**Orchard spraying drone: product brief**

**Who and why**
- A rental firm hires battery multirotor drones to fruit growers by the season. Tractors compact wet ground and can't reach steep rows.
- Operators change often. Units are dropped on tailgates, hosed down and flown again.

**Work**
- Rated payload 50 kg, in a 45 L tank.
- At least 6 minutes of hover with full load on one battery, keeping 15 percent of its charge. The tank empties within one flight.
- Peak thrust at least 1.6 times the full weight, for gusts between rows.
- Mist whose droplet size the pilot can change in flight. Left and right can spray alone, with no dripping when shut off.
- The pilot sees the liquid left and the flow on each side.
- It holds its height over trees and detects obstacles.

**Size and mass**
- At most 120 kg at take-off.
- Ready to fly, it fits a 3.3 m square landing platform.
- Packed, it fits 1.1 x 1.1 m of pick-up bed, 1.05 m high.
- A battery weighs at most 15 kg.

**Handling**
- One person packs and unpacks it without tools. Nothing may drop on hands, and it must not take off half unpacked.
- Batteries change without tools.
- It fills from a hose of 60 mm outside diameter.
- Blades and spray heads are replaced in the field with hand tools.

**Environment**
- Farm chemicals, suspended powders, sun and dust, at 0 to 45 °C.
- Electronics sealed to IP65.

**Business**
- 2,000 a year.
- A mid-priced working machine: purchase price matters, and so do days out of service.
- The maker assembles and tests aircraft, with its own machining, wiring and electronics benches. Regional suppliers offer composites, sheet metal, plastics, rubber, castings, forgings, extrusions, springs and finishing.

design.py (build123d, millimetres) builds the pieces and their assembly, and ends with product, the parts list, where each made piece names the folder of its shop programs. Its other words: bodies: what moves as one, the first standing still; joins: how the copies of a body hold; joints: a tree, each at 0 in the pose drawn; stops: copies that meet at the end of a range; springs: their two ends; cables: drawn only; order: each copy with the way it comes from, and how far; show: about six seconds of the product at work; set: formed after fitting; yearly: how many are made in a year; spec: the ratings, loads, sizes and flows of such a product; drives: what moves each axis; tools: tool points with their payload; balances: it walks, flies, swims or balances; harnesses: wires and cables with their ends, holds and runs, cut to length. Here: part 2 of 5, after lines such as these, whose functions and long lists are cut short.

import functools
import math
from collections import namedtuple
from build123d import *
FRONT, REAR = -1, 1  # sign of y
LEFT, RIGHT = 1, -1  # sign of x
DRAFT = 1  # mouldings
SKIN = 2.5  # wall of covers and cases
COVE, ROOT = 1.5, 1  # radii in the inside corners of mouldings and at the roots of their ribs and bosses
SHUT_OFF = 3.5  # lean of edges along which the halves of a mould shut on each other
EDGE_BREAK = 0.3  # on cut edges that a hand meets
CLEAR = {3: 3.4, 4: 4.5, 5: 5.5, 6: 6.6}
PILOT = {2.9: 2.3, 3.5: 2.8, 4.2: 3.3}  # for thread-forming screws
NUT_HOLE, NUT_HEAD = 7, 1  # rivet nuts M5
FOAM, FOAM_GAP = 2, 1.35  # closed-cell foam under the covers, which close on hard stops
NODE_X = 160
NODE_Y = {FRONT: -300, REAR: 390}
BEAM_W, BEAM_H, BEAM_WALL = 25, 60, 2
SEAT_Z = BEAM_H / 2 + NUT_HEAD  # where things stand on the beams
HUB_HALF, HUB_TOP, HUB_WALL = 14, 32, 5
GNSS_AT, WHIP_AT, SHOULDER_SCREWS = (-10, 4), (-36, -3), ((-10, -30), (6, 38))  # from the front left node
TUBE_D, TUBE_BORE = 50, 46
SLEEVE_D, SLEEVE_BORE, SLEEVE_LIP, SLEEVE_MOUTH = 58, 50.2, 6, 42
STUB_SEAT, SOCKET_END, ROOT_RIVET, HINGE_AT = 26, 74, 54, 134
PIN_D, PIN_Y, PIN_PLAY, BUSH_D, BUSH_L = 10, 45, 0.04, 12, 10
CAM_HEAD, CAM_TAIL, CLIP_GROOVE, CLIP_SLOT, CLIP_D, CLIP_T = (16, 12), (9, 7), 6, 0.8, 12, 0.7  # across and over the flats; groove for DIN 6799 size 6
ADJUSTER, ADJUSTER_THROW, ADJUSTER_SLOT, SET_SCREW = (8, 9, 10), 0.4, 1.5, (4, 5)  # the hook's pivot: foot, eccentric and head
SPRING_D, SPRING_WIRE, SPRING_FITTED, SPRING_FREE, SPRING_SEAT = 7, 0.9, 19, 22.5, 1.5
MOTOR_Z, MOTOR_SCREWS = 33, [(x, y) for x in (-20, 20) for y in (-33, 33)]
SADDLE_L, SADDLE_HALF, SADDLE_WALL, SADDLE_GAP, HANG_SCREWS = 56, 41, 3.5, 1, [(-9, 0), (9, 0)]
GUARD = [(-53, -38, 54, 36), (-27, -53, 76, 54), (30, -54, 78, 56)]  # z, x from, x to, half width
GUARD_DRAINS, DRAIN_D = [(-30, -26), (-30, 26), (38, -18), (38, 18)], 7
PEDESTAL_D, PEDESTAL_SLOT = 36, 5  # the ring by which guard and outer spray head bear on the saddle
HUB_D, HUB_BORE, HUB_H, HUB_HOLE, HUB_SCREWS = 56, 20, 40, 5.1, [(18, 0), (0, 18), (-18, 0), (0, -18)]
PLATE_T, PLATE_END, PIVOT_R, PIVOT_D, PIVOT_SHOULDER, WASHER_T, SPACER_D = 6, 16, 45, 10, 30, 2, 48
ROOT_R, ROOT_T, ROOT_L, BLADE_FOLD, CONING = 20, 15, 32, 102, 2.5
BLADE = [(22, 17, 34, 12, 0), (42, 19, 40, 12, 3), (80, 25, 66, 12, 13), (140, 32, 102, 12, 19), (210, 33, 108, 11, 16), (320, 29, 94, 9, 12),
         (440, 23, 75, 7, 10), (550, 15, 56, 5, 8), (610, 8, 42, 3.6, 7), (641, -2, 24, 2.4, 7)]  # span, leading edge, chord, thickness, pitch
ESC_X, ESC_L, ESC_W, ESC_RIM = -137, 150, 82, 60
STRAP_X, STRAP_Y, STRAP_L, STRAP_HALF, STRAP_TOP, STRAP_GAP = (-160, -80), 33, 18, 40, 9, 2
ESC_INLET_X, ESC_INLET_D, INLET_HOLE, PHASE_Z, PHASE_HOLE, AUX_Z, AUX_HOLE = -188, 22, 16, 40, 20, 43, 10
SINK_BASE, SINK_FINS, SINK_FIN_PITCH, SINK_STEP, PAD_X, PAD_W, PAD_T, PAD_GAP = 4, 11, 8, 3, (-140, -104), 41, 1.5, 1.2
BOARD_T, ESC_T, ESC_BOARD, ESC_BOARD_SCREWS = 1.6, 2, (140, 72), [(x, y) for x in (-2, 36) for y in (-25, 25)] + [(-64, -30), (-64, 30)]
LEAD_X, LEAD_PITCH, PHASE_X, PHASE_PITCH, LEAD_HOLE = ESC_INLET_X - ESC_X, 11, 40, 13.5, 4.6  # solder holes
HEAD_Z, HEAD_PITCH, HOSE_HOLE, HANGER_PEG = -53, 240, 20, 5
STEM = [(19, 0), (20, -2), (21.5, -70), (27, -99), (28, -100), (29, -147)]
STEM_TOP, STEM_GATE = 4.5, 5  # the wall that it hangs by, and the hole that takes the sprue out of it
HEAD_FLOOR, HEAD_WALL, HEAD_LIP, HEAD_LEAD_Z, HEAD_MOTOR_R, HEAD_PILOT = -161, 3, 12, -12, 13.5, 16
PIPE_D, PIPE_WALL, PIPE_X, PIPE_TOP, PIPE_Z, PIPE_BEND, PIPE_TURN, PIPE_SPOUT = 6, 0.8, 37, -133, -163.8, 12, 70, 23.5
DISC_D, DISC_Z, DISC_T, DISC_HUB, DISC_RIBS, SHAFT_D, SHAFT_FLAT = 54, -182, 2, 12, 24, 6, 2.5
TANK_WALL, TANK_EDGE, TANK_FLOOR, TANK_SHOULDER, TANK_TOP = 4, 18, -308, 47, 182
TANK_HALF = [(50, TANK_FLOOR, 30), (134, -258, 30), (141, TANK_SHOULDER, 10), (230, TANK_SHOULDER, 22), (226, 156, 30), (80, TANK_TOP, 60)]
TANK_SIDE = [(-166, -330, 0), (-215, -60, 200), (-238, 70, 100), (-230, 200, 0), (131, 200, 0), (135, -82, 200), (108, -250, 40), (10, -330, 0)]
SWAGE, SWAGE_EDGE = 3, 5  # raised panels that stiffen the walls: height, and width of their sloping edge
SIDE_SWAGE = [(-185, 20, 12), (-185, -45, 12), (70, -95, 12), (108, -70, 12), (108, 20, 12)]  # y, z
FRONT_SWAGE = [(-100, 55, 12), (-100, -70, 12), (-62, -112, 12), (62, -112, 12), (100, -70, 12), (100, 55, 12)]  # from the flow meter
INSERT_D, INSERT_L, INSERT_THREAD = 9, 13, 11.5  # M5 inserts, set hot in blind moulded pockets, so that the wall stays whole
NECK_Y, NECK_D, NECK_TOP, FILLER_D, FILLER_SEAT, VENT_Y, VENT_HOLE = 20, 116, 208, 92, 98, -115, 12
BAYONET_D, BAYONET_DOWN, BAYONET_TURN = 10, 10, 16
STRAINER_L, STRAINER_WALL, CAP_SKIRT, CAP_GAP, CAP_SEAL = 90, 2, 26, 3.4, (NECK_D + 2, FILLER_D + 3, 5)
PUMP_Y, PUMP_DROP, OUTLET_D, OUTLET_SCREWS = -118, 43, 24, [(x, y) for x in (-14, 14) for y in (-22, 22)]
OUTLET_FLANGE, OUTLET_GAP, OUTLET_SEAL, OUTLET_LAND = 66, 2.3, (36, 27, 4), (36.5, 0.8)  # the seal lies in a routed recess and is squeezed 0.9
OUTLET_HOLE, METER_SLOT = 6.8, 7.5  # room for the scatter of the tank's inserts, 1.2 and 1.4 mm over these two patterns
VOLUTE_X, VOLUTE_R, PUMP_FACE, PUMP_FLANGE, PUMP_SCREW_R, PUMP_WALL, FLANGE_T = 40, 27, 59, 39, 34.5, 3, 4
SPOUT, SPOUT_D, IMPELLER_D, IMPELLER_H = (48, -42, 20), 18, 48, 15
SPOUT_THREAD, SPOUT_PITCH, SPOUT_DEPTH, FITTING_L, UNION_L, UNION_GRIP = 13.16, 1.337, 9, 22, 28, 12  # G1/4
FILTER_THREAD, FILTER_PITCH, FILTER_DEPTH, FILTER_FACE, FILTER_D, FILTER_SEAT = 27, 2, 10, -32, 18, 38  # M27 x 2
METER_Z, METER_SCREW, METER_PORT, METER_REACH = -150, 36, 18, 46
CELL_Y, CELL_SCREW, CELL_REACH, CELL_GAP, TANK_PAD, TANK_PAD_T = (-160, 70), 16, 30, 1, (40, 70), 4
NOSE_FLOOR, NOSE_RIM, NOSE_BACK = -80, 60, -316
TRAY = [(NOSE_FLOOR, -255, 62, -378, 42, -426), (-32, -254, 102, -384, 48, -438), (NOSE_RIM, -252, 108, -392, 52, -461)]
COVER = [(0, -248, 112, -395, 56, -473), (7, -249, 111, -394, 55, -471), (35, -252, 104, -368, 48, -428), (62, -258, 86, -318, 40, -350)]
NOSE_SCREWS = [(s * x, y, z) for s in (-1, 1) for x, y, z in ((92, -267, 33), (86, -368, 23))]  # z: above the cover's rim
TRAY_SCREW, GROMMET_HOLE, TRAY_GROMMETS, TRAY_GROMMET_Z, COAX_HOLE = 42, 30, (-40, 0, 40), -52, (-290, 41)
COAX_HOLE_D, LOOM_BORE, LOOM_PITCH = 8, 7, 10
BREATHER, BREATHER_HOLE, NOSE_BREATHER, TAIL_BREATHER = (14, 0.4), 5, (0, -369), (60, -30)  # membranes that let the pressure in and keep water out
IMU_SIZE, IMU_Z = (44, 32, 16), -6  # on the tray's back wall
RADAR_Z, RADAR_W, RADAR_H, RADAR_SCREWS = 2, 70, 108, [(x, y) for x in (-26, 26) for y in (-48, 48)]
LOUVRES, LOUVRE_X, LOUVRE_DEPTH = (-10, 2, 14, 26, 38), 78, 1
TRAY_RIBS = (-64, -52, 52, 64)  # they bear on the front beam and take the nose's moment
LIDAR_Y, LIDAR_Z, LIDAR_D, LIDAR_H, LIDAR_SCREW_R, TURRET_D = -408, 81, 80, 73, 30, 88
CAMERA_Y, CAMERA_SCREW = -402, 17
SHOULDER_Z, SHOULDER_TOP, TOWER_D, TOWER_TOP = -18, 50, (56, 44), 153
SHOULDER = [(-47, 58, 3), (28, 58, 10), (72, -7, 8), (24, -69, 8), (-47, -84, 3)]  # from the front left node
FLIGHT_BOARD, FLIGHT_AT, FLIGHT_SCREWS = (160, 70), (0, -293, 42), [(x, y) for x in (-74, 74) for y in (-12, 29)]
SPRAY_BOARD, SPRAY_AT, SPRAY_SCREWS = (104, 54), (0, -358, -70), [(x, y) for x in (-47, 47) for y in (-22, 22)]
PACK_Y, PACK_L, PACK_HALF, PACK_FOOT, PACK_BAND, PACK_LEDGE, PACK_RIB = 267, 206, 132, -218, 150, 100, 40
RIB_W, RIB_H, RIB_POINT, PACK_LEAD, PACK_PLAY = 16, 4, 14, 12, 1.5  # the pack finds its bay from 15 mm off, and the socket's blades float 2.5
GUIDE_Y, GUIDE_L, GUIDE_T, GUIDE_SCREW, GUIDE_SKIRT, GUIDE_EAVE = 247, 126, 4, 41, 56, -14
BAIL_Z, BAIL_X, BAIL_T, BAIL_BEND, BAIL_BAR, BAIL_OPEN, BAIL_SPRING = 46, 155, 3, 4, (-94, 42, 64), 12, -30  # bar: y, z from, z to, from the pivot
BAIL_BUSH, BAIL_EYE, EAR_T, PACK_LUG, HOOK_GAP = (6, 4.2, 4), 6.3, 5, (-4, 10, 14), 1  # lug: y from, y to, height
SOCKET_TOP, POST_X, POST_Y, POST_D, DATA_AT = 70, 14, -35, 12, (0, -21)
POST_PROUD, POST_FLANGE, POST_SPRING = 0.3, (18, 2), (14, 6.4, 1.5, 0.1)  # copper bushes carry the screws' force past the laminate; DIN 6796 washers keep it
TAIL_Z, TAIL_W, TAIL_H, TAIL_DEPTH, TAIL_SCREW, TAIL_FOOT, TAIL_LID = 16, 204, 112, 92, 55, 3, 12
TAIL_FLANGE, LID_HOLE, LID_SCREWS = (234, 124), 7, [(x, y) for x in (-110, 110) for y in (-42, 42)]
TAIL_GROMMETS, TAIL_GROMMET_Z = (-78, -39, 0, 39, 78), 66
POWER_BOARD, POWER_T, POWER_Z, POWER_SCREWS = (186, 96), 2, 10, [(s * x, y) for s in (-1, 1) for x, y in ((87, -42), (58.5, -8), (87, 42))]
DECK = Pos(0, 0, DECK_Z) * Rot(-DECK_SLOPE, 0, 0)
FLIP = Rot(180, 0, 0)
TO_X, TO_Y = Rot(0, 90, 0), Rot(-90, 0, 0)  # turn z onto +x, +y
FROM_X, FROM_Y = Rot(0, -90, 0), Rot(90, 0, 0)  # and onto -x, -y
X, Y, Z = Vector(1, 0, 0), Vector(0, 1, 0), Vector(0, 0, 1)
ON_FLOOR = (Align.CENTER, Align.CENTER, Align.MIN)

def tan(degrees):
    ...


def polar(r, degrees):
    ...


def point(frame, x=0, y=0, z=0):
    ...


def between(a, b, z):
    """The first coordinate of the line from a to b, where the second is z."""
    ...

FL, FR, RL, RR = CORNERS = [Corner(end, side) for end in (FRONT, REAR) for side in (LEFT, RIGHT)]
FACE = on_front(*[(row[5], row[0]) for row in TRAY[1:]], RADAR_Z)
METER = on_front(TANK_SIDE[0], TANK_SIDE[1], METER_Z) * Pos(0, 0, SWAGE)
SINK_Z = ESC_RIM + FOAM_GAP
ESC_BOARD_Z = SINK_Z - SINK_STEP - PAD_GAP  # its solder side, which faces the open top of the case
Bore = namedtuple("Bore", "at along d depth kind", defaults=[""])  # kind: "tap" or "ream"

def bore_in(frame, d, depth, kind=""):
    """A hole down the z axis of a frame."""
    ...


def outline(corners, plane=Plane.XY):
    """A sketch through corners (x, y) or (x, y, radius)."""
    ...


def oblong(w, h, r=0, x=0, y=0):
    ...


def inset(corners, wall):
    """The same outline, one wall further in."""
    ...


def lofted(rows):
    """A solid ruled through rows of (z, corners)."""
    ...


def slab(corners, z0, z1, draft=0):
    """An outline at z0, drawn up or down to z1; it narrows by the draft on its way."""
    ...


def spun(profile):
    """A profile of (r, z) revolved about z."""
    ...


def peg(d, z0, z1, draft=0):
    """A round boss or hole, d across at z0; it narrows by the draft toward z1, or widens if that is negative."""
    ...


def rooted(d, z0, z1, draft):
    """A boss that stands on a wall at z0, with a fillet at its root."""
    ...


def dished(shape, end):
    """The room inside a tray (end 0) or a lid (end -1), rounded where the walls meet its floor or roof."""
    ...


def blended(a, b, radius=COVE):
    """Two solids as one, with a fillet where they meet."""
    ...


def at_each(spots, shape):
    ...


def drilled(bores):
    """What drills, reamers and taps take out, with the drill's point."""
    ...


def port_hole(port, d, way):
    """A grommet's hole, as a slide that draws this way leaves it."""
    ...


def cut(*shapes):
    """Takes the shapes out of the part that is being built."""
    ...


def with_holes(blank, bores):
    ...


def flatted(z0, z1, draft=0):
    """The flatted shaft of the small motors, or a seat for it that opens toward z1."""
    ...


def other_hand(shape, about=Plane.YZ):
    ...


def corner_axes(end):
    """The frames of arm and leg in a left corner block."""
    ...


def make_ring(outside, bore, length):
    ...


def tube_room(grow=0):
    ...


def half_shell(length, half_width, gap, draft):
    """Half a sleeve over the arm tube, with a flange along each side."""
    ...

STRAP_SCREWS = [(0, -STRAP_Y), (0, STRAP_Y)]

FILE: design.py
def make_head_hanger():
    """A strap with a hollow foot for the inner spray head."""
    with BuildPart() as hanger:
        add(blended(half_shell(50, STRAP_HALF, STRAP_GAP, DRAFT), peg(46, 8, -HEAD_Z, 2) - tube_room(SADDLE_WALL / 2)))
        fillet([hanger.edges().sort_by_distance((0, s * (TUBE_D / 2 + SADDLE_WALL), STRAP_GAP + SADDLE_WALL))[0] for s in (-1, 1)], COVE)
        cut(dished(peg(37.5, -HEAD_Z, 7, 0.6) - tube_room(SADDLE_WALL), 0))
        add(at_each(STRAP_SCREWS, peg(12, STRAP_GAP, STRAP_TOP, DRAFT)))
        add(at_each(HANG_SCREWS, peg(9.5, TUBE_D / 2, -HEAD_Z, DRAFT)))
        cut(tube_room(), *at_each(STRAP_SCREWS, peg(CLEAR[4], STRAP_GAP, STRAP_TOP, -DRAFT)))
        cut(*at_each(HANG_SCREWS, peg(PILOT[4.2] + 0.1, -HEAD_Z, 31, 0.6)))
        add(peg(HANGER_PEG - 0.1, TUBE_D / 2 + 1, TUBE_BORE / 2, DRAFT))  # clocks it on the tube
    return hanger.part


def guard_body(wall=0):
    rows = [(z, inset([(x0, -y, 4), (x1, -y, y - 6), (x1, y, y - 6), (x0, y, 4)], wall)) for z, x0, x1, y in GUARD]
    return lofted([(z + lift * wall, corners) for (z, corners), lift in zip(rows, (1, 0.4, 0.4))])


def guard_room():
    """The hollow, rounded at the floor and at the knee of the walls."""
    with BuildPart() as room:
        add(guard_body(SKIN))
        fillet([edge for z, *_ in GUARD[:2] for edge in room.edges().filter_by_position(Axis.Z, z, z + 2 * SKIN)], SKIN / 2)
    return room.part


def guard_mouth():
    """The open inboard end, for the tube and the phase leads."""
    return TO_X * slab([(26, -34, 8), (26, 34, 8), (8, 48, 8), (-40, 50), (-40, -50), (8, -48, 8)], -120, -45)


def make_motor_guard():
    with BuildPart() as guard:
        add(guard_body())
        cut(guard_room(), guard_mouth())
        add(at_each(HANG_SCREWS, peg(10, HEAD_Z + 1, -MOTOR_Z, DRAFT)))
        ring = peg(PEDESTAL_D + 2, -MOTOR_Z, HEAD_Z + 1, -DRAFT) - peg(PEDESTAL_D - 2, -MOTOR_Z, HEAD_Z + 1, DRAFT)
        add(ring - [slab(oblong(*size), HEAD_Z, 1 - MOTOR_Z, -DRAFT) for size in ((PEDESTAL_SLOT, 2 * PEDESTAL_D), (2 * PEDESTAL_D, PEDESTAL_SLOT))])
        add([slab(oblong(1.8, math.sqrt(PEDESTAL_D**2 - 4 * x**2), 0, x), -MOTOR_Z, HEAD_Z + 1, -DRAFT) for x, _ in HANG_SCREWS])
        floor = guard.faces().sort_by_distance((PEDESTAL_D, 0, HEAD_Z + SKIN))[0]
        fillet(floor.inner_wires().edges(), ROOT)
        cut(*at_each(HANG_SCREWS, peg(CLEAR[4], HEAD_Z, -MOTOR_Z, -0.6)), *at_each(GUARD_DRAINS, peg(DRAIN_D, HEAD_Z, HEAD_Z + SKIN)))
    return guard.part


ESC_PLAN = oblong(ESC_L, ESC_W, 5, ESC_X)
ESC_GASKET_HOLE = 4.8
ESC_SCREWS = [(x, y) for x in STRAP_X for _, y in STRAP_SCREWS]
ESC_END = lambda s, y, z: Pos(ESC_X + s * (ESC_L / 2 - (ESC_RIM - z) * tan(DRAFT)), y, z) * Rot(0, s * (90 + DRAFT), 0)
ESC_STOPS = [(x + s * 8, y) for x, y in ESC_SCREWS for s in (-1, 1)]  # posts that the heat sink is screwed down on
PHASE_PORT, AUX_PORT, INLET_PORT = ESC_END(1, 0, PHASE_Z), ESC_END(-1, 0, AUX_Z), Pos(ESC_INLET_X, 0, TUBE_D / 2 + 0.5 + SKIN)


def round_bosses(length, width, waist):
    """An oblong about the case's middle, drawn in to this waist beside the four bosses."""
    (a, b), full, narrow = (x - ESC_X for x in STRAP_X), width / 2, waist / 2
    side = [(-length / 2, full), (a - 16, full), (a - 9, narrow), (a + 9, narrow), (a + 16, full), (b - 16, full), (b - 9, narrow), (length / 2, narrow)]
    return [(x, -y) for x, y in side] + side[::-1]


ESC_OUTLINE = round_bosses(*ESC_BOARD, 2 * STRAP_Y - 13)
ESC_OPENING = [(ESC_X + x, y, 2) for x, y in round_bosses(ESC_L - 8, ESC_W - 8, 2 * STRAP_Y - 11)]


def make_controller_case():
    """A tray that sits on the tube by two saddle ribs; its spigot enters the tube and brings the leads in."""
    floor, inside = TUBE_D / 2, point(INLET_PORT).Z
    with BuildPart() as case:
        add([slab(oblong(3.6, 2 * STRAP_Y, 0, x), floor + 1, STRAP_GAP + 2, DRAFT) for x in STRAP_X])
        add(slab(ESC_PLAN, ESC_RIM, floor + 0.5, DRAFT))
        fillet(case.edges(Select.NEW), ROOT)
        cut(tube_room(), dished(slab(inset(ESC_PLAN, SKIN), ESC_RIM, inside, DRAFT), 0))
        add(at_each(ESC_SCREWS, rooted(11.4, inside, ESC_RIM, 0.6)) + at_each(ESC_SCREWS, rooted(11.4, floor + 0.5, STRAP_GAP, DRAFT)))
        add([slab(oblong(8.4, 3.4, 0, x, math.copysign(STRAP_Y + 4.6, y)), floor + 2, ESC_RIM, 0.6) for x, y in ESC_SCREWS])
        add(Pos(ESC_INLET_X, 0) * peg(ESC_INLET_D - 0.2, floor + 1, floor - 4, DRAFT))
        add(at_each(ESC_STOPS, peg(ESC_GASKET_HOLE - 0.2, SINK_Z, floor + 2, -0.6)) + at_each(ESC_SCREWS, slab(oblong(16, 3), floor + 2, ESC_RIM, 0.6)))
        post = Pos(ESC_X, 0, ESC_BOARD_Z - ESC_T)
        add(at_each(ESC_BOARD_SCREWS, post * (peg(6, 0, floor + 2 - point(post).Z, -0.6) - peg(PILOT[2.9], 0, -9))))
        cut(INLET_PORT * peg(INLET_HOLE, 1, -SKIN), INLET_PORT * peg(INLET_HOLE + 2.3, -SKIN, -8, -DRAFT))
        cut(*at_each(ESC_SCREWS, peg(CLEAR[4], floor + 2, ESC_RIM, -0.6) + peg(CLEAR[4], floor + 2, 0, -0.6)))
        cut(port_hole(PHASE_PORT, PHASE_HOLE, X), port_hole(AUX_PORT, AUX_HOLE, -X))
    return case.part


def make_controller_gasket():
    with BuildPart() as gasket:
        extrude(outline(ESC_PLAN), FOAM)
        extrude(outline(ESC_OPENING), FOAM, mode=Mode.SUBTRACT)
        cut(*at_each(ESC_SCREWS + ESC_STOPS, peg(ESC_GASKET_HOLE, 0, FOAM)))
    return gasket.part


def sink_section():
    """The extruded profile, as (x, z): base, the step behind the transistors, fins, and a thick rib at each screw."""
    x0, x1, top = ESC_X - ESC_L / 2, ESC_X + ESC_L / 2, SINK_BASE + SINK_FINS
    corners = [(x1, SINK_BASE), (x1, 0), (PAD_X[1], 0), (PAD_X[1], -SINK_STEP), (PAD_X[0], -SINK_STEP), (PAD_X[0], 0), (x0, 0), (x0, SINK_BASE)]
    for x in range(STRAP_X[0] - 6 * SINK_FIN_PITCH, int(x1), SINK_FIN_PITCH):
        root, tip = (3.4, 3.2) if x in STRAP_X else (1.1, 0.7)
        corners += [(x - root, SINK_BASE), (x - tip, top), (x + tip, top), (x + root, SINK_BASE)]
    return corners


SINK_BORES = [Bore((x, y, 0), Z, 4, 11, "tap") for x, y in ESC_SCREWS]


def make_heat_sink():
    with BuildPart() as sink:
        extrude(outline(sink_section(), Plane.XZ), ESC_W / 2, both=True)
        cut(*[slab(oblong(ESC_L, PAD_W, 0, ESC_X, s * PAD_W), -SINK_STEP, 0) for s in (-1, 1)])  # the gasket's land, and room for the board's screws
        cut(*drilled(SINK_BORES))
    return sink.part


def make_thermal_pad():
    return slab(oblong(PAD_X[1] - PAD_X[0], PAD_W, 2, sum(PAD_X) / 2), 0, PAD_T)


def make_board(corners, screws, thickness=BOARD_T, holes=()):
    """The bare board. holes: (d, places) for heavy leads, posts and the pegs of sockets."""
    with BuildPart() as board:
        with BuildSketch():
            Polygon(*[corner[:2] for corner in corners], align=None)
            for d, places in ((3.2, screws), *holes):
                with Locations(*places):
                    Circle(d / 2, mode=Mode.SUBTRACT)
        extrude(amount=thickness)
    return board.part


POSTS = [(-POST_X, POST_Y), (POST_X, POST_Y)]


def make_controller_board():
    return make_board(ESC_OUTLINE, ESC_BOARD_SCREWS, ESC_T, [(LEAD_HOLE, [(LEAD_X, s * LEAD_PITCH / 2) for s in (-1, 1)] + [(PHASE_X, k * PHASE_PITCH) for k in (-1, 0, 1)])])


def make_power_board():
    return make_board(oblong(*POWER_BOARD), POWER_SCREWS, POWER_T, [(POST_D + 0.2, POSTS), (3.2, [DATA_AT])])


def make_flight_board():
    return make_board(oblong(*FLIGHT_BOARD), FLIGHT_SCREWS, holes=[(3, [(-52 + s * 5.35, -29.7) for s in (-1, 1)])])


def make_spray_board():
    return make_board(oblong(*SPRAY_BOARD), SPRAY_SCREWS)


# ---------------------------------------------------------------- rotors
SPACER_H = ROOT_T + 2 * WASHER_T
PLATE = [(PIVOT_R + PLATE_END, -14, 13), (PIVOT_R + PLATE_END, 14, 13), (0, 30, 40), (-PIVOT_R - PLATE_END, 14, 13), (-PIVOT_R - PLATE_END, -14, 13), (0, -30, 40)]


def hub_bores(height):
    """Close holes, so that the screws centre plates and spacer on the hub."""
    return [Bore((*spot, height), -Z, HUB_HOLE, height + 1) for spot in HUB_SCREWS]


PLATE_BORES = [Bore((s * PIVOT_R, 0, PLATE_T), -Z, PIVOT_D + 0.03, PLATE_T + 2, "ream") for s in (-1, 1)] + hub_bores(PLATE_T)


def make_hub_ring(d, height):
    with BuildPart() as ring:
        Cylinder(d / 2, height, align=ON_FLOOR)
        Cylinder(HUB_BORE / 2, height, align=ON_FLOOR, mode=Mode.SUBTRACT)
        chamfer(ring.edges().filter_by(GeomType.CIRCLE), 0.5)
        cut(*drilled(hub_bores(height)))
    return ring.part


def make_rotor_hub():
    return make_hub_ring(HUB_D, HUB_H)


def make_clamp_spacer():
    """Between the clamp plates; a folded blade stops against it."""
    return make_hub_ring(SPACER_D, SPACER_H)


def make_clamp_plate():
    with BuildPart() as plate:
        extrude(outline(PLATE), PLATE_T)
        cut(*drilled(PLATE_BORES))
    return plate.part


def foil_point(row, along, skin):
    """A point of a blade's section: along runs 0 to 1 from the leading edge; skin is 1 on top, -1 below, 0 on the camber line."""
    span, lead, chord, thick, pitch = row
    half = 0 if not skin else thick * 1.3 * math.sqrt(along) * (1 - along) + 0.6 * along
    y, z = lead - along * chord, 0.16 * (chord - 24) * along * (1 - along) * min(pitch / 10, 1) + skin * half
    return point(Pos(span, 0, max(span - 2 * ROOT_L, 0) * tan(CONING)) * Rot(pitch, 0, 0), 0, y, z)


FOIL = (0.02, 0.08, 0.2, 0.4, 0.6, 0.8, 1)


@functools.cache
def make_blade(turn):
    """A carbon blade, sold in balanced pairs; from its pivot along +x. turn: 1 runs counter-clockwise, -1 clockwise."""
    if turn < 0:
        return other_hand(make_blade(1), Plane.XZ)
    with BuildPart() as blade:
        sections = []
        for row in BLADE:
            points = [foil_point(row, a, 1) for a in FOIL[::-1]] + [foil_point(row, 0, 0)] + [foil_point(row, a, -1) for a in FOIL]
            steps = [-math.sqrt(a) for a in FOIL[::-1]] + [0] + [math.sqrt(a) for a in FOIL]
            sections.append(Face(Wire([Edge.make_spline(points, parameters=steps), Edge.make_line(points[-1], points[0])])))
        loft(sections)
        with BuildSketch():
            Circle(ROOT_R)
            Rectangle(ROOT_L, 2 * ROOT_R, align=(Align.MIN, Align.CENTER))
        extrude(amount=ROOT_T / 2, both=True)
        cut(peg(PIVOT_D + 0.1, -ROOT_T, ROOT_T))
    return blade.part


# ---------------------------------------------------------------- spray heads
STEM_R, STEM_END = STEM[-1]
LIP_SCREW_Z = STEM_END + HEAD_LIP / 2
LIP_SCREW_R = between(STEM[-2], STEM[-1], LIP_SCREW_Z)
STEM_BORES = [Bore((0, s * LIP_SCREW_R, LIP_SCREW_Z), -s * Y, 3.2, 4) for s in (-1, 1)] + [Bore((between(STEM[1], STEM[2], HEAD_LEAD_Z), 0, HEAD_LEAD_Z), -X, 8, 5), Bore((0, 0, 0), -Z, STEM_GATE, STEM_TOP + 1)]
BASE_BORES = [Bore((0, s * (LIP_SCREW_R - SKIN), LIP_SCREW_Z), -s * Y, PILOT[2.9], 7) for s in (-1, 1)]
HEAD_MOTOR_SCREWS = [polar(HEAD_MOTOR_R, a) for a in (60, 180, 300)]


def stem_body(wall=0):
    return spun([(0, -wall), *[(r - wall, z - wall * (z > -5)) for r, z in STEM], (0, STEM_END)])


def stem_moulding():
    with BuildPart() as room:
        add(stem_body(SKIN) - peg(2 * STEM_R, 0, -STEM_TOP))
        fillet(room.edges().filter_by(GeomType.CIRCLE).sort_by(Axis.Z)[1:], COVE)
    with BuildPart() as stem:
        add(stem_body())
        cut(room.part, *at_each(HANG_SCREWS, peg(CLEAR[4], 0, -STEM_TOP, -DRAFT)))
    return stem.part


def make_head_stem():
    return with_holes(stem_moulding(), STEM_BORES)


def head_base_moulding():
    """Closes the stem, and carries the motor and the feed pipe."""
    lip, top = STEM_R - SKIN - 0.25, STEM_END + HEAD_LIP
    with BuildPart() as base:
        add(spun([(HEAD_PILOT / 2 + 0.1, HEAD_FLOOR), (lip - 1, HEAD_FLOOR, 3), (lip, STEM_END - 4), (STEM_R - 0.1, STEM_END - 2.5), (STEM_R, STEM_END), (lip, STEM_END), (lip - 0.3, top),
                  (lip - 3.3, top), (lip - 4, HEAD_FLOOR + HEAD_WALL, 1), (HEAD_PILOT / 2 + 0.1, HEAD_FLOOR + HEAD_WALL)]))
        add(slab(oblong(PIPE_X - lip, 9, 0, (PIPE_X + lip) / 2), STEM_END, STEM_END - HEAD_WALL, DRAFT))
        add([slab(oblong(4.8, 4, 1, 0, s * (lip - 3.6)), HEAD_FLOOR + 2, top - 1, 0.6) for s in (-1, 1)])  # bosses for the stem's screws
        add(Pos(PIPE_X, 0) * peg(PIPE_D + 6, STEM_END, STEM_END - 8, DRAFT))
        cut(Pos(PIPE_X, 0) * peg(PIPE_D + 0.1, STEM_END, STEM_END - 8, -0.5))
        cut(*at_each(HEAD_MOTOR_SCREWS, peg(CLEAR[3], HEAD_FLOOR, HEAD_FLOOR + HEAD_WALL)))
    return base.part


def make_head_base():
    return with_holes(head_base_moulding(), BASE_BORES)


def make_feed_pipe():
    """Its spout dips to the disc, inside the ring of ribs."""
    down, inward = polar(PIPE_SPOUT, PIPE_TURN)
    with BuildPart() as pipe:
        with BuildLine(Plane.XZ):
            FilletPolyline((PIPE_X, PIPE_TOP), (PIPE_X, PIPE_Z), (PIPE_X - inward, PIPE_Z - down), radius=PIPE_BEND)
        with BuildSketch(Plane((PIPE_X, 0, PIPE_TOP))):
            Circle(PIPE_D / 2)
            Circle(PIPE_D / 2 - PIPE_WALL, mode=Mode.SUBTRACT)
        sweep()
    return pipe.part


def make_spray_disc():
    with BuildPart() as disc:
        add([peg(DISC_D, 0, DISC_T, DRAFT), peg(SHAFT_D + 5, 0, DISC_HUB, DRAFT)])
        rib = slab(oblong(11, 1.4, 0, DISC_D / 2 - 6), 1, DISC_T + 4, 2)
        with PolarLocations(0, DISC_RIBS):
            add(rib)
        cut(flatted(DISC_T, DISC_HUB, 0.6), peg(CLEAR[3], 0, DISC_T))
    return disc.part


# ---------------------------------------------------------------- tank and pumps
TANK_INSERTS = [Pos(s * (NODE_X + CELL_REACH), y, TANK_SHOULDER) * FLIP for s in (LEFT, RIGHT) for y in CELL_Y]

TANK_INSERTS += [Pos(x, PUMP_Y + y, TANK_FLOOR) * FLIP for x, y in OUTLET_SCREWS] + [METER * Pos(s * METER_SCREW, 0) for s in (-1, 1)]
TANK_BORES = [Bore((0, PUMP_Y, TANK_FLOOR), Z, OUTLET_D, 7), Bore((0, VENT_Y, TANK_TOP), -Z, VENT_HOLE, 7)]


def swage(corners, wall):
    """A raised panel, from its face; with a wall, the hollow behind it."""
    shift = wall * math.tan(math.atan2(SWAGE, SWAGE_EDGE) / 2)
    return lofted([(-wall - 2 * SWAGE, inset(corners, shift - SWAGE_EDGE)), (-wall, inset(corners, shift + SWAGE_EDGE))])


@functools.cache
def tank_body(wall=0):
    """Narrow between the beams, with shoulders that spread over them and a funnel to the outlet."""
    across = TANK_HALF + [(-x, z, r) for x, z, r in TANK_HALF[::-1]]
    with BuildPart() as tank:
        extrude(outline(inset(across, wall), Plane.XZ), 300, both=True)
        extrude(outline(inset(TANK_SIDE, wall), Plane.YZ), 300, both=True, mode=Mode.INTERSECT)
        sides = [f for f in tank.faces() if abs(f.normal_at().Y) < 0.01]
        fillet([e for e in tank.edges() if sum(e in f.edges() for f in sides) == 1], TANK_EDGE - wall)
        (x0, z0, _), (x1, z1, _) = TANK_HALF[1:3]
        panel = Plane((between(*TANK_HALF[1:3], 0) + SWAGE, 0, 0), x_dir=Y, z_dir=(z1 - z0, 0, x0 - x1)) * swage(SIDE_SWAGE, wall)
        add([panel, other_hand(panel), METER * swage(FRONT_SWAGE, wall)])
        r, root = NECK_D / 2 - wall, TANK_TOP - wall
        add(Pos(0, NECK_Y) * spun([(0, root - 1), (r, root - 1), (r, NECK_TOP - wall, 5 - 0.7 * wall), (0, NECK_TOP - wall)]))
        fillet(tank.edges(Select.LAST).filter_by(GeomType.CIRCLE).sort_by(Axis.Z)[0], 3 + wall)
        dimples = spun([(0, -r - 0.9), (1.2, -r - 0.8), (3, 0.3 - r), (3, r - 0.3), (1.2, r + 0.8), (0, r + 0.9)])  # behind the bayonet's pegs, which fill solid
        add(Pos(0, NECK_Y, NECK_TOP - BAYONET_DOWN) * TO_Y * (dimples if wall else peg(BAYONET_D, -r - 5, r + 5)))
    return tank.part


def insert_pockets(wall=0):
    """The loose pins in the mould; with a wall, the plastic that covers them."""
    r, end = INSERT_D / 2 + wall, -INSERT_L - wall
    root = [(r + wall, 0), (r + wall, 0.1 - wall), (r, 0.1 - wall, 2)] if wall else [(r, 0)]
    return [seat * spun([(0, 0), *root, (r, end, 1.3 * wall), (0, end)]) for seat in TANK_INSERTS]


def tank_moulding():
    with BuildPart() as tank:
        add(tank_body())
        cut(tank_body(TANK_WALL) - insert_pockets(TANK_WALL), *insert_pockets())
    return tank.part


def make_tank():
    with BuildPart() as tank:
        add(tank_moulding())
        cut(Pos(0, NECK_Y) * (peg(FILLER_D, TANK_TOP, NECK_TOP) + peg(FILLER_SEAT, NECK_TOP - STRAINER_WALL, NECK_TOP)), *drilled(TANK_BORES))
        cut(Pos(0, PUMP_Y, TANK_FLOOR) * peg(OUTLET_LAND[0], 0, OUTLET_LAND[1]))
    return tank.part


def make_strainer():
    """A basket that hangs in the filler by its rim, flush with the face that the cap seals on."""
    r, rim, w = FILLER_D / 2 - 0.5, FILLER_SEAT / 2 - 0.5, STRAINER_WALL
    with BuildPart() as basket:
        add(spun([(0, -STRAINER_L), (r - 6, -STRAINER_L, 3), (r, 0), (rim, 0), (rim, w), (r - w, w), (r - 6 - w, w - STRAINER_L, 1), (0, w - STRAINER_L)]))
        with BuildSketch(Plane.XY.offset(-STRAINER_L)):
            with PolarLocations(25, 28):
                Rectangle(22, 1.4)
        extrude(amount=w, mode=Mode.SUBTRACT)
    return basket.part


def bayonet_slots():
    """Each has a ramp and a detent on a springy finger; the cap shuts clockwise."""
    under = -CAP_GAP - BAYONET_DOWN - BAYONET_D / 2
    over, rim = under + BAYONET_D + 1.5, -CAP_SKIRT - 1
    slot = [(5.5, over, 3), (5.5, under, 3), (-2.5, under), (-4.5, under + 0.6), (-10.3, under - 1), (-10.3, rim), (-23.5, rim), (-23.5, over, 3)]
    return [Rot(0, 0, turn) * FROM_Y * slab(slot, NECK_D / 2 - 8, NECK_D) for turn in (0, 180)]


def make_tank_cap():
    """From the face that presses the seal."""
    r = NECK_D / 2 + 0.5
    with BuildPart() as cap:
        add(spun([(0, 0), (r, 0), (r + CAP_SKIRT * tan(0.55), -CAP_SKIRT), (r + 3.5, -CAP_SKIRT), (r + 3, 3, 3), (0, 3)]))
        grip = slab(oblong(4, 4, 1, r + 3.5), -CAP_SKIRT, -2, DRAFT)
        add([Rot(0, 0, half + 18 * k) * grip for half in (0, 180) for k in range(-4, 4)])
        cut(*bayonet_slots())
    return cap.part


def make_cap_seal():
    """Closed-cell polyethylene foam, cut a little larger than the cap's bore."""
    return make_ring(*CAP_SEAL)


def make_tank_pad():
    """Spreads a load cell's force over the tank's shoulder; from the face that lies on the cell."""
    with BuildPart() as pad:
        add(slab(oblong(*TANK_PAD, 10), TANK_PAD_T, 0, DRAFT))
        add(peg(18, 0, -1.5, 3) - peg(13.4, 0, -1.5, -3))
        cut(peg(CLEAR[5], 0, TANK_PAD_T, -DRAFT))
    return pad.part


def make_outlet_gasket():
    return make_ring(*OUTLET_SEAL)


PUMP_SCREWS = [polar(PUMP_SCREW_R, a) for a in (0, 90, 180, 270)]
OUTLET_STOP = PUMP_DROP + OUTLET_GAP  # pads that meet the tank's inserts and limit the gasket's squeeze
SPOUTS, FILTER_PORT = [Pos(s * SPOUT[0], *SPOUT[1:]) * FROM_Y for s in (LEFT, RIGHT)], Pos(0, 0, FILTER_FACE) * FLIP
MANIFOLD_THREADS = [(spout, SPOUT_THREAD, SPOUT_PITCH, SPOUT_DEPTH + 2) for spout in SPOUTS] + [(FILTER_PORT, FILTER_THREAD, FILTER_PITCH, FILTER_DEPTH + 3)]  # mouth, d, pitch, depth


def pump_chamber():
    """Along z: half the inlet gallery, the impeller's chamber and the motor's screw holes."""
    way = spun([(0, 0), (11, 0), (11.5, VOLUTE_X), (VOLUTE_R - 0.3, VOLUTE_X, 1), (VOLUTE_R, PUMP_FACE), (0, PUMP_FACE)])
    return [way, *at_each(PUMP_SCREWS, peg(CLEAR[3] + 0.2, PUMP_FACE, PUMP_FACE - FLANGE_T - 1, DRAFT))]


def pump_inlet():
    return [peg(FILTER_D + 0.1, FILTER_SEAT, PUMP_DROP, -0.6), *at_each(OUTLET_SCREWS, peg(OUTLET_HOLE, OUTLET_STOP, PUMP_DROP - FLANGE_T - 1, DRAFT))]


def filter_chamber():
    return peg(FILTER_THREAD - FILTER_PITCH - 0.2, FILTER_FACE, FILTER_SEAT, 0.6)


def spout_bores():
    return [spout * peg(SPOUT_THREAD - SPOUT_PITCH - 0.4, 0, SPOUT[1] + 6, 0.6) for spout in SPOUTS]


def manifold_moulding():
    """A cross under the tank's outlet: the filter in its upright, a pump chamber at each end and a spout on each chamber."""
    r = VOLUTE_R + PUMP_WALL
    half = [(14.5, VOLUTE_X - PUMP_WALL - 0.3, COVE), (r, VOLUTE_X - PUMP_WALL, 3), (r, PUMP_FACE - 1), (0, PUMP_FACE - 1)]
    wedge = TO_X * slab([(FLANGE_T + 0.2, 0), (FLANGE_T - 0.2, 40), (0, 40), (0, -40), (FLANGE_T - 0.2, -40)], -40, 40)  # the draft on the back of a flange
    upright = blended(peg(FILTER_THREAD + 2 * PUMP_WALL, FILTER_FACE, PUMP_DROP - 1), Pos(0, 0, PUMP_DROP) * (peg(OUTLET_FLANGE, -9, 0) & wedge))
    volute = blended(spun([(0, 0), (half[0][0], 0), *half]), Pos(0, 0, PUMP_FACE) * (peg(2 * PUMP_FLANGE, -9, 0) & wedge))
    with BuildPart() as manifold:
        add(blended(TO_X * volute + other_hand(TO_X * volute), upright))
        add(at_each(OUTLET_SCREWS, peg(INSERT_D + 2, PUMP_DROP - 1, OUTLET_STOP, DRAFT)))
        add([spout * peg(SPOUT_D, 0, SPOUT[1], -0.6) for spout in SPOUTS])
        cut(*[turn * shape for turn in (TO_X, FROM_X) for shape in pump_chamber()])
        cut(*pump_inlet(), filter_chamber(), *spout_bores())
    return manifold.part


def make_pump_manifold():
    with BuildPart() as manifold:
        add(manifold_moulding())
        for mouth, d, pitch, depth in MANIFOLD_THREADS:
            cut(mouth * peg(d, 0, -depth), *drilled([bore_in(mouth, round(d - pitch, 1), depth + 2 * pitch)]))
    return manifold.part


def make_impeller():
    """Straight vanes, so that it serves both pumps."""
    with BuildPart() as impeller:
        add([peg(IMPELLER_D, 0, SKIN, DRAFT), peg(SHAFT_D + 5, 0, 10, DRAFT)])
        vane = slab(oblong(14, 2.4, 0.8, IMPELLER_D / 2 - 7.5), 1, IMPELLER_H, DRAFT)
        with PolarLocations(0, 7):
            add(vane)
        cut(flatted(8, 0, 0.6), peg(CLEAR[3], 8, 10))
    return impeller.part


# ---------------------------------------------------------------- nose
def nose_plan(row, wall=0):
    _, rear, half, cheek, face, front = row
    return inset([(half, rear, 10), (-half, rear, 10), (-half, cheek, 14), (-face, front, 10), (face, front, 10), (half, cheek, 14)], wall)


TRAY_BACK = Pos(0, NOSE_BACK, SEAT_Z) * Rot(-DRAFT, 0, 0)
TRAY_PORTS = [TRAY_BACK * Pos(x, 0, TRAY_GROMMET_Z - SEAT_Z) * TO_Y for x in TRAY_GROMMETS]
TRAY_BORES = [Bore((s * (TRAY[-1][2] - 1), *COAX_HOLE), -s * X, COAX_HOLE_D, 5) for s in (-1, 1)]
COAX_PORTS = [Pos(s * between(*[(row[2], row[0]) for row in TRAY[1:]], COAX_HOLE[1]), *COAX_HOLE) * Rot(0, s * 90, 0) * Rot(0, 0, 90) for s in (LEFT, RIGHT)]
IMU = DECK * TRAY_BACK * Pos(0, -SKIN, IMU_Z - SEAT_Z) * FROM_Y
WELL_TOP, WELL_FOOT = NOSE_RIM + FOAM_GAP, NOSE_FLOOR - 40


def tray_body(wall=0):
    """Deep in front of the cross beam, with a shelf that lies over it."""
    body = lofted([(row[0] + lift * wall, nose_plan(row, wall)) for row, lift in zip(TRAY, (1, 0.4, 0.4))])
    back, shelf = NOSE_BACK - wall, SEAT_Z + wall
    return body - TO_X * slab([(-shelf, back, 1 + wall), (-shelf, -200), (120 - shelf, -200), (120 - shelf, back - 120 * tan(DRAFT))], -150, 150)


def tray_room(towers):
    """The hollow, rounded where the walls meet floor, back wall, shelf and screw towers."""
    with BuildPart() as room:
        add(tray_body(SKIN))
        floor, shelf = room.faces().filter_by(Axis.Z).sort_by(Axis.Z)[:2]
        back, bend = (room.faces().sort_by_distance((0, NOSE_BACK - SKIN, z))[0] for z in (0, SEAT_Z + SKIN))
        rims = {edge for face in (floor, back, bend, shelf) for edge in face.edges()}
        fillet([edge for edge in room.edges() if edge in rims and edge not in bend.edges().filter_by(Axis.X)], COVE)
        cut(*towers)
        fillet(room.edges(Select.NEW).filter_by_position(Axis.Z, NOSE_FLOOR, NOSE_RIM - SKIN), ROOT)
    return room.part


def tray_front_openings():
    """The radar's window and screw holes and the blind louvres in the cheeks, all drawn forward."""
    window = point(FACE)
    shapes = [Pos(window) * FROM_Y * slab(oblong(RADAR_W - 12, RADAR_H - 26, 4), -18, 90)]
    shapes += [Pos(point(FACE, *spot, -SKIN / 2)) * FROM_Y * peg(4, -4, 90) for spot in RADAR_SCREWS]
    floor = tray_body(LOUVRE_DEPTH)
    return shapes + [Pos(s * LOUVRE_X, window.Y, z) * FROM_Y * slab(oblong(18, 4, 1.5), -52, 90) - floor for s in (-1, 1) for z in LOUVRES]


def tray_moulding():
    with BuildPart() as tray:
        add(blended(tray_body(), slab(nose_plan(COVER[0]), NOSE_RIM, NOSE_RIM - SKIN, DRAFT)))
        add([slab(oblong(2.6, 6.5, 0, x, NODE_Y[FRONT] - BEAM_W / 2 - 3.25), SEAT_Z + 1, -26, 0.55) for x in TRAY_RIBS])
        towers = at_each(NOSE_SCREWS, peg(13, WELL_TOP, WELL_FOOT, -DRAFT))
        cut(tray_room(towers))
        add([tower & slab(oblong(400, 900), NOSE_RIM - 1, 200) for tower in towers])
        cut(*at_each(NOSE_SCREWS, peg(8.4, WELL_TOP - 3, WELL_FOOT, -DRAFT) + peg(3.8, WELL_TOP - 3, WELL_TOP)))
        for (x0, y0, top), screws, floor in ((FLIGHT_AT, FLIGHT_SCREWS, SEAT_Z), (SPRAY_AT, SPRAY_SCREWS, NOSE_FLOOR)):
            add(at_each(screws, Pos(x0, y0) * peg(6.4, floor + 1, top, DRAFT)))
            cut(*at_each(screws, Pos(x0, y0) * peg(PILOT[2.9], floor + 2, top)))
        cut(*[Pos(s * TRAY_SCREW, NODE_Y[FRONT], SEAT_Z) * peg(CLEAR[5], -1, 4) for s in (-1, 1)])
        cut(*[Pos(s * CAMERA_SCREW, CAMERA_Y, NOSE_FLOOR) * peg(CLEAR[3] if s else 12, -1, 4) for s in (-1, 0, 1)])
        cut(*tray_front_openings(), Pos(*NOSE_BREATHER, NOSE_FLOOR) * peg(BREATHER_HOLE, -1, 4))
        cut(*[port_hole(port, GROMMET_HOLE, Y) for port in TRAY_PORTS])
    return tray.part


def make_nose_tray():
    return with_holes(tray_moulding(), TRAY_BORES)


def make_nose_gasket():
    with BuildPart() as gasket:
        extrude(outline(nose_plan(COVER[0])), FOAM)
        extrude(outline(nose_plan(COVER[0], 2 * SKIN)), FOAM, mode=Mode.SUBTRACT)
    return gasket.part


LIDAR_SCREWS = [polar(LIDAR_SCREW_R, a) for a in (90, 210, 330)]
LIDAR_PORT = Bore((0, LIDAR_Y, LIDAR_Z), -Z, 20, SKIN + 1)  # for its lead; drilling it takes the sprue out of the lidar's seat


def cover_body(wall=0):
    """A faceted wedge that ends in a beak, with the lidar's turret on its slope."""
    wedge = lofted([(row[0] - drop * wall, nose_plan(row, wall)) for row, drop in zip(COVER, (0.4, 0.5, 0.6, 1))])
    r = TURRET_D / 2 - wall
    turret = Pos(0, LIDAR_Y) * spun([(0, 2), (r + 4, 2), (r, LIDAR_Z - wall, 3.5 - wall), (0, LIDAR_Z - wall)])
    return dished(wedge, -1) + turret if wall else blended(wedge, turret)


def cover_moulding():
    with BuildPart() as cover:
        add(cover_body())
        cut(cover_body(SKIN) - at_each(NOSE_SCREWS, peg(7, 0, 40, -0.6) - peg(PILOT[3.5] + 0.1, 0, 40, 0.6)))
        cut(*at_each(LIDAR_SCREWS, Pos(0, LIDAR_Y, LIDAR_Z) * peg(CLEAR[3], -4, 1)))
    return cover.part


def make_nose_cover():
    return with_holes(cover_moulding(), [LIDAR_PORT])


def shoulder_body(wall=0):
    top = SHOULDER_TOP - wall
    rows = [(SHOULDER_Z - wall, wall), (SHOULDER_TOP - 6 - 0.4 * wall, wall + 1.2), (top, 0.4 * wall + 6)]
    roof = lofted([(z, [(x, y, max(r, 0.7 * wall)) for x, y, r in inset(SHOULDER, inward)]) for z, inward in rows])
    tower = Pos(*GNSS_AT) * spun([(0, top - 2), (TOWER_D[0] / 2 - wall, top - 2), (TOWER_D[1] / 2 - wall, TOWER_TOP - wall, 7 - wall), (0, TOWER_TOP - wall)])
    return dished(roof, -1) + tower if wall else blended(roof, tower)


def shoulder_notches():
    """For the arm, and for the two beams and the cables between them."""
    arm = Pos(point(corner_axes(FRONT)[0], ROOT_RIVET)) * Rot(0, 0, FL.bearing)
    r = SLEEVE_D / 2 + 2
    foot = r + (61 + r) * tan(SHUT_OFF)
    return [arm * TO_X * slab([(60, -foot), (60, foot), (-r - 1, r, 24), (-r - 1, -r, 24)], -9, 120),
            slab([(-90, -43.5), (-41, -43.5), (20.5, 45.5), (20.5, 100), (-90, 100)], HUB_TOP + 2, SHOULDER_Z - 40, -SHUT_OFF),
            slab(oblong(50, 14.5, 0, -65, COAX_HOLE[0] - NODE_Y[FRONT]), SHOULDER_TOP - 5, 0, -SHUT_OFF)]


@functools.cache
def make_shoulder_cover(side):
    """Covers a front corner block; its tower is the radome of a positioning antenna."""
    if side == RIGHT:
        return other_hand(make_shoulder_cover(LEFT))
    with BuildPart() as cover:
        add(shoulder_body())
        for room in (shoulder_body(SKIN), *shoulder_notches()):
            cut(room - at_each(SHOULDER_SCREWS, peg(13, HUB_TOP, SHOULDER_TOP, -DRAFT)))
        cut(*at_each(SHOULDER_SCREWS, peg(8.6, HUB_TOP + SKIN, SHOULDER_TOP + 1, -DRAFT) + peg(CLEAR[4], HUB_TOP, HUB_TOP + SKIN)))
    return cover.part


# ---------------------------------------------------------------- battery bay and tail
SKIRT_X = -BEAM_W / 2 - 0.3  # the skirt's back, beside the beam
EAR = Pos(BAIL_X + (BAIL_T + BAIL_BUSH[2]) / 2 - NODE_X, 0, BAIL_Z - SEAT_Z) * FROM_X  # the latch's pivot, on the ear's inner face
GUIDE_BORES = [bore_in(EAR, BAIL_BUSH[1], EAR_T + 1)]
SPRING_PEGS = [(BAIL_X + BAIL_T / 2 - NODE_X, s * BAIL_SPRING) for s in (-1, 1)]
SKIRT_FACE, TONGUE_TIP, TONGUE_W = SKIRT_X - 3.6, PACK_HALF + PACK_PLAY - NODE_X, PACK_RIB - RIB_W - 2 * PACK_PLAY


def across(x0, x1, width, y=0):
    return oblong(x1 - x0, width, 0, (x0 + x1) / 2, y)


def tongue_hollow(y):
    eave = across(TONGUE_TIP + 3, SKIRT_FACE - 0.2, TONGUE_W - 7, y)
    return lofted([(-GUIDE_SKIRT, inset(eave, -0.4)), (GUIDE_EAVE, eave), (GUIDE_EAVE + 10, across(SKIRT_FACE - 0.9, SKIRT_FACE - 0.4, 2, y))])


def guide_moulding():
    """Lies on a side beam and carries the pack. Two pointed tongues lead it in and run between its ribs. The bay is toward -x."""
    face = SKIRT_FACE
    with BuildPart() as guide:
        add(slab(across(face + 1, BEAM_W / 2, GUIDE_L), 0, GUIDE_T, 2))
        add(lofted([(-GUIDE_SKIRT, across(face + 0.5, SKIRT_X - 0.6, GUIDE_L - 1)), (GUIDE_EAVE, across(face, SKIRT_X - 0.15, GUIDE_L + 0.4)), (0, across(face + 1, SKIRT_X, GUIDE_L))]))
        for y in (-PACK_RIB, PACK_RIB):
            eave = across(TONGUE_TIP, face + 2, TONGUE_W, y)
            add(lofted([(-GUIDE_SKIRT, inset(eave, 0.4)), (GUIDE_EAVE, eave), (GUIDE_T, across(face + 1.3, face + 2, 1, y))]))
            cut(tongue_hollow(y))
            cut(slab(across(face - 0.5, 0, 42, math.copysign(PACK_RIB + 4, y)), 7 - SEAT_Z, -GUIDE_SKIRT, -0.6))  # room for the heads of the beam's screws
        add(slab(oblong(EAR_T + 0.3, 24, 1, point(EAR).X + EAR_T / 2), 0, point(EAR).Z + 9, 0.6))
        add(at_each(SPRING_PEGS, peg(5, GUIDE_T, GUIDE_T + 5, 3)))
        cut(*[Pos(0, s * GUIDE_SCREW) * peg(CLEAR[5], 0, GUIDE_T, -DRAFT) for s in (-1, 1)])
    return guide.part


def make_battery_guide():
    return with_holes(guide_moulding(), GUIDE_BORES)


def bail_cheek():
    """As (y, z) from the pivot: a hook with its ramp, a heel and a toe that stop on the guide, and a tab for the spring."""
    (bar, low, high), sole = BAIL_BAR, SEAT_Z + GUIDE_T - BAIL_Z
    hook, throat, seat = PACK_LEDGE + HOOK_GAP - BAIL_Z, PACK_LUG[0] - PACK_PLAY - 1, sole + SPRING_FITTED
    toe = [(y, sole / math.cos(math.radians(BAIL_OPEN)) - y * tan(BAIL_OPEN), 1) for y in (-12, -18)]
    tab = [(BAIL_SPRING + 2, seat), (BAIL_SPRING + 1.5, seat - 5, 1), (BAIL_SPRING - 1.5, seat - 5, 1), (BAIL_SPRING - 2, seat)]
    return [(bar + BAIL_BEND, high), (-30, high, 8), (-22, hook + 21, 4), (-12, hook + 21, 3), (3, hook + 3, 1), (3, hook - 0.3, 0.5), (throat, hook + 0.7, 1), (throat, 28, 10), (14, 2, 6), (14, sole, 1), (8, sole, 1), (4, sole + 2, 2),
            *toe, (-22, seat, 2), *tab, (BAIL_SPRING - 7, seat, 1), (BAIL_SPRING - 7, seat + 8, 4), (-26, seat + 16, 6), (-26, low, 8), (bar + BAIL_BEND, low)]


def make_battery_latch():
    """A sprung bail that hooks over a lug on each side of the pack, in line with its pivots. Pressing its bar down frees both."""
    (bar, low, high), t = BAIL_BAR, BAIL_T
    with BuildPart() as bail:
        with BuildSketch(Plane.XY.offset(low)):
            RectangleRounded(2 * (BAIL_X + t), 2 * (t - bar), BAIL_BEND + t)
            RectangleRounded(2 * BAIL_X, -2 * bar, BAIL_BEND, mode=Mode.SUBTRACT)
            with Locations((0, bar + BAIL_BEND)):
                Rectangle(4 * BAIL_X, 4 * BAIL_X, align=(Align.CENTER, Align.MIN), mode=Mode.SUBTRACT)
        extrude(amount=high - low)
        for x in (BAIL_X, -BAIL_X - t):
            extrude(outline(bail_cheek(), Plane.YZ.offset(x)), t, X)
        chamfer(bail.edges().filter_by(Axis.X).group_by(SortBy.LENGTH)[-1], EDGE_BREAK)  # runs on from the bar round both cheeks
        cut(TO_X * peg(BAIL_EYE, -2 * BAIL_X, 2 * BAIL_X))
    return bail.part


TAIL_PLAN = oblong(TAIL_W + 4, TAIL_H + 4, 8)
TAIL_PORTS = [Pos(x, TAIL_H / 2 + 2, TAIL_DEPTH) * Rot(-DRAFT, 0, 0) * Pos(0, 0, TAIL_GROMMET_Z - TAIL_DEPTH) * TO_Y for x in TAIL_GROMMETS]


def make_tail_case():
    """Holds the upright power board; cables leave through its lower wall."""
    with BuildPart() as case:
        add(blended(slab(TAIL_PLAN, TAIL_DEPTH, 0, DRAFT), slab(oblong(*TAIL_FLANGE, 10), TAIL_DEPTH, TAIL_DEPTH - 3, DRAFT)))
        add(at_each(LID_SCREWS, peg(8, TAIL_DEPTH - 1, TAIL_DEPTH - 13, DRAFT)))
        add(at_each(LID_SCREWS, Pos(0, 0, TAIL_DEPTH) * (peg(LID_HOLE - 0.4, 0, FOAM_GAP, DRAFT) - peg(3.8, 0, FOAM_GAP, -DRAFT))))  # the lid's stops
        cut(dished(slab(inset(TAIL_PLAN, SKIN), TAIL_DEPTH, SKIN, DRAFT), 0), *at_each(LID_SCREWS, peg(PILOT[3.5] + 0.1, TAIL_DEPTH, TAIL_DEPTH - 11, 0.6)))
        add(at_each(POWER_SCREWS, peg(6.4, 1, POWER_Z, DRAFT)))
        cut(*at_each(POWER_SCREWS, peg(PILOT[2.9], 1.8, POWER_Z)), *at_each(POSTS, peg(INLET_HOLE, 0, SKIN)))
        cut(Pos(*DATA_AT) * peg(AUX_HOLE, 0, SKIN), Pos(*TAIL_BREATHER) * peg(BREATHER_HOLE, 0, SKIN))
        add([Pos(s * TAIL_SCREW, TAIL_Z) * peg(11.5, 1, -TAIL_FOOT, DRAFT) for s in (-1, 1)])
        add([slab(oblong(2 * TAIL_SCREW, 2, 0, 0, TAIL_Z + s * 24), 1, -TAIL_FOOT - NUT_HEAD, DRAFT) for s in (-1, 1)])  # ribs that bear on the beam
        cut(*[Pos(s * TAIL_SCREW, TAIL_Z) * peg(CLEAR[5], SKIN, -TAIL_FOOT, -DRAFT) for s in (-1, 1)], *[port_hole(port, GROMMET_HOLE, Y) for port in TAIL_PORTS])
    return case.part


def make_post_bush():
    """Soldered through the power board; from the face that lies on the socket's post."""
    (d, t), neck = POST_FLANGE, POST_PROUD + POWER_T
    return spun([(CLEAR[6] / 2, 0), (POST_D / 2, 0), (POST_D / 2, neck), (d / 2, neck), (d / 2, neck + t), (CLEAR[6] / 2, neck + t)])


def make_tail_lid():
    with BuildPart() as lid:
        add(blended(slab(oblong(*TAIL_FLANGE, 10), 0, 3, DRAFT), slab(TAIL_PLAN, 0, TAIL_LID, 15)))
        cut(dished(slab(inset(TAIL_PLAN, SKIN), 0, TAIL_LID - SKIN, 15), -1), *at_each(LID_SCREWS, peg(3.8, 0, 3)))
    return lid.part


def make_tail_gasket():
    with BuildPart() as gasket:
        extrude(outline(oblong(*TAIL_FLANGE, 10)), FOAM)
        cut(slab(inset(TAIL_PLAN, SKIN), 0, FOAM), *at_each(LID_SCREWS, peg(LID_HOLE, 0, FOAM)))
    return gasket.part


# ---------------------------------------------------------------- standard parts
CAP_HEAD = {3: (5.5, 2.5), 4: (7, 3), 5: (8.5, 4), 6: (10, 5)}  # head, key
BUTTON_HEAD = {3: (5.7, 2), 4: (7.6, 2.5), 5: (9.5, 3), 6: (10.5, 4)}
LOCK_NUT = {3: (5.5, 2.4, 4), 4: (7, 3.2, 5), 5: (8, 4.7, 6.2), 6: (10, 5.2, 7), 8: (13, 6.8, 9.2), 10: (16, 8.4, 11.4)}  # across flats, steel, overall


def hexagon(flats, z0, z1):
    return slab([polar(flats / math.sqrt(3), 60 * k) for k in range(6)], z0, z1)


def make_screw(standard, d, length):
    shank = [(0, -length), (0.38 * d, -length), (d / 2, 0.12 * d - length), (d / 2, 0)]
    with BuildPart() as screw:
        if standard == "ISO4762":
            head, key = CAP_HEAD[d]
            add(spun(shank + [(head / 2, 0), (head / 2, 0.9 * d), (0.45 * head, d), (0, d)]))
            cut(hexagon(key, 0.45 * d, d))
        elif standard == "ISO7380":
            head, key = BUTTON_HEAD[d]
            add(spun(shank + [(head / 2, 0), (head / 2, 0.08 * d), (0.45 * head, 0.22 * d), (0.23 * head, 0.55 * d), (0, 0.55 * d)]))
            cut(hexagon(key, 0.2 * d, d))
        else:
            add(spun([(0, -length), (0.1 * d, -length), (d / 2, 0.8 * d - length), (d / 2, 0), (0.95 * d, 0), (0.95 * d, 0.48 * d), (0.62 * d, 0.83 * d), (0, 0.83 * d)]))
            cut(slab(oblong(d, d / 5), 0.4 * d, d) + slab(oblong(d / 5, d), 0.4 * d, d))
    return screw.part


def make_lock_nut(d):
    flats, steel, height = LOCK_NUT[d]
    with BuildPart() as nut:
        add([hexagon(flats, 0, steel), peg(0.94 * flats, steel, height, 18)])
        cut(peg(d, 0, height))
    return nut.part


def make_rivet_nut():
    # Drawn without the bulge that setting raises behind the wall
    return spun([(2.5, -6.5), (2.8, -6.5), (2.8, NUT_HEAD), (5, NUT_HEAD), (5, 0), (3.45, 0), (3.45, -12), (2.5, -12)])


def make_tank_insert():
    # Drawn without the knurl and groove that melt into the pocket
    return spun([(0, -INSERT_THREAD), (2.5, -INSERT_THREAD), (2.5, 0), (INSERT_D / 2, 0), (INSERT_D / 2, -INSERT_L), (0, -INSERT_L)])


def make_hose_fitting():
    """Its union nut squeezes the hose on a beaded nipple."""
    with BuildPart() as fitting:
        add([peg(SPOUT_THREAD, -SPOUT_DEPTH, FITTING_L), hexagon(17, 0, 6), hexagon(17, 9, FITTING_L)])
        cut(peg(6.5, -SPOUT_DEPTH, FITTING_L))
    return fitting.part


def make_hose_union():
    """One nut squeezes a ferrule on the feed pipe, the other the hose on its nipple; from the pipe's end."""
    end = UNION_L - UNION_GRIP
    with BuildPart() as union:
        add([peg(10, -UNION_GRIP, end), hexagon(12, -UNION_GRIP, -3), hexagon(12, -1, 3), hexagon(14, 5, end)])
        cut(peg(PIPE_D, -UNION_GRIP, 0), peg(4, 0, end))
    return union.part


def make_suction_filter():
    """A plug with a sealing ring and a cage; the liquid enters at the top and leaves through the windows, whose mesh is not drawn"""
    top = FILTER_FACE - FILTER_SEAT - 4
    with BuildPart() as plug:
        add([peg(FILTER_THREAD + 2 * PUMP_WALL, 0, 3), hexagon(19, 3, 10), peg(FILTER_THREAD, 0, -FILTER_DEPTH), peg(FILTER_D, 0, top)])
        cut(peg(FILTER_D - 3, -4, top), *[slab(oblong(*size), -FILTER_DEPTH - 2, top + 7) for size in ((9, FILTER_D), (FILTER_D, 9))])
    return plug.part


def make_blind_rivet():
    return spun([(0, 2), (1.5, 2), (3.2, 1.6), (5.05, 0.7), (5.05, 0), (2.4, 0), (2.4, -6.1), (3.5, -7.5), (2.6, -10.8), (0, -10.8)])


def make_e_clip():
    with BuildPart() as clip:
        add(make_ring(CLIP_D, CLIP_GROOVE, CLIP_T))
        cut(slab(oblong(CLIP_D, 5.2, 0, CLIP_D / 2), 0, CLIP_T))
    return clip.part

def make_set_screw():
    d, length = SET_SCREW
    with BuildPart() as screw:
        add(spun([(0, -length), (0.38 * d, -length), (d / 2, 0.12 * d - length), (d / 2, 0), (0, 0)]))
        cut(hexagon(d / 2, -2, 0))
    return screw.part


def make_hinge_bush():
    """A rolled strip, sold oversize; its joint lies toward -y."""
    with BuildPart() as bush:
        Cylinder(BUSH_D / 2, BUSH_L, align=ON_FLOOR)
        chamfer(bush.edges().filter_by(GeomType.CIRCLE), 0.6, 0.6 * tan(20), reference=bush.faces().filter_by(GeomType.CYLINDER)[0])
        Cylinder(PIN_D / 2, 3 * BUSH_L, mode=Mode.SUBTRACT)
        chamfer(bush.edges().filter_by(GeomType.CIRCLE).group_by(SortBy.RADIUS)[0], 0.2)
        with Locations((0, -BUSH_D / 2, 0)):
            Box(0.2, BUSH_D, 3 * BUSH_L, mode=Mode.SUBTRACT)
    return bush.part


def make_disc_spring(outside, bore, thick, cone):
    """As it sits, pressed nearly flat."""
    return spun([(outside / 2, 0), (outside / 2, thick), (bore / 2, thick + cone), (bore / 2, cone)])


NUT_WASHER, MOTOR_WASHER = (16, 8.4, 1.6), (12, 6.4, 1.6)


def make_blade_pivot():
    """Its shoulder is 1 mm shorter than the stack, so the lock nut sets the blade's friction."""
    top = PIVOT_SHOULDER
    with BuildPart() as screw:
        add(spun([(0, -13), (3.4, -13), (4, -12.4), (4, -2.8), (3.1, -2.8), (3.1, 0), (PIVOT_D / 2, 0), (PIVOT_D / 2, top), (8, top), (8, top + 6.2), (7.2, top + 7), (0, top + 7)]))
        cut(hexagon(5, top + 2.8, top + 7))
    return screw.part


def make_grommet(hole, bore, places=((0, 0),)):
    """It closes round its looms; the slit by which it goes over them is not drawn"""
    r, lip = hole / 2, hole / 2 + 2.5
    with BuildPart() as grommet:
        add(spun([(0, 2), (lip - 1, 2), (lip, 0), (r, 0), (r, -SKIN), (r + 1, -SKIN), (r - 0.2, -2 * SKIN), (0, -2 * SKIN)]))
        cut(*at_each(places, peg(bore, 2, -2 * SKIN)))
    return grommet.part
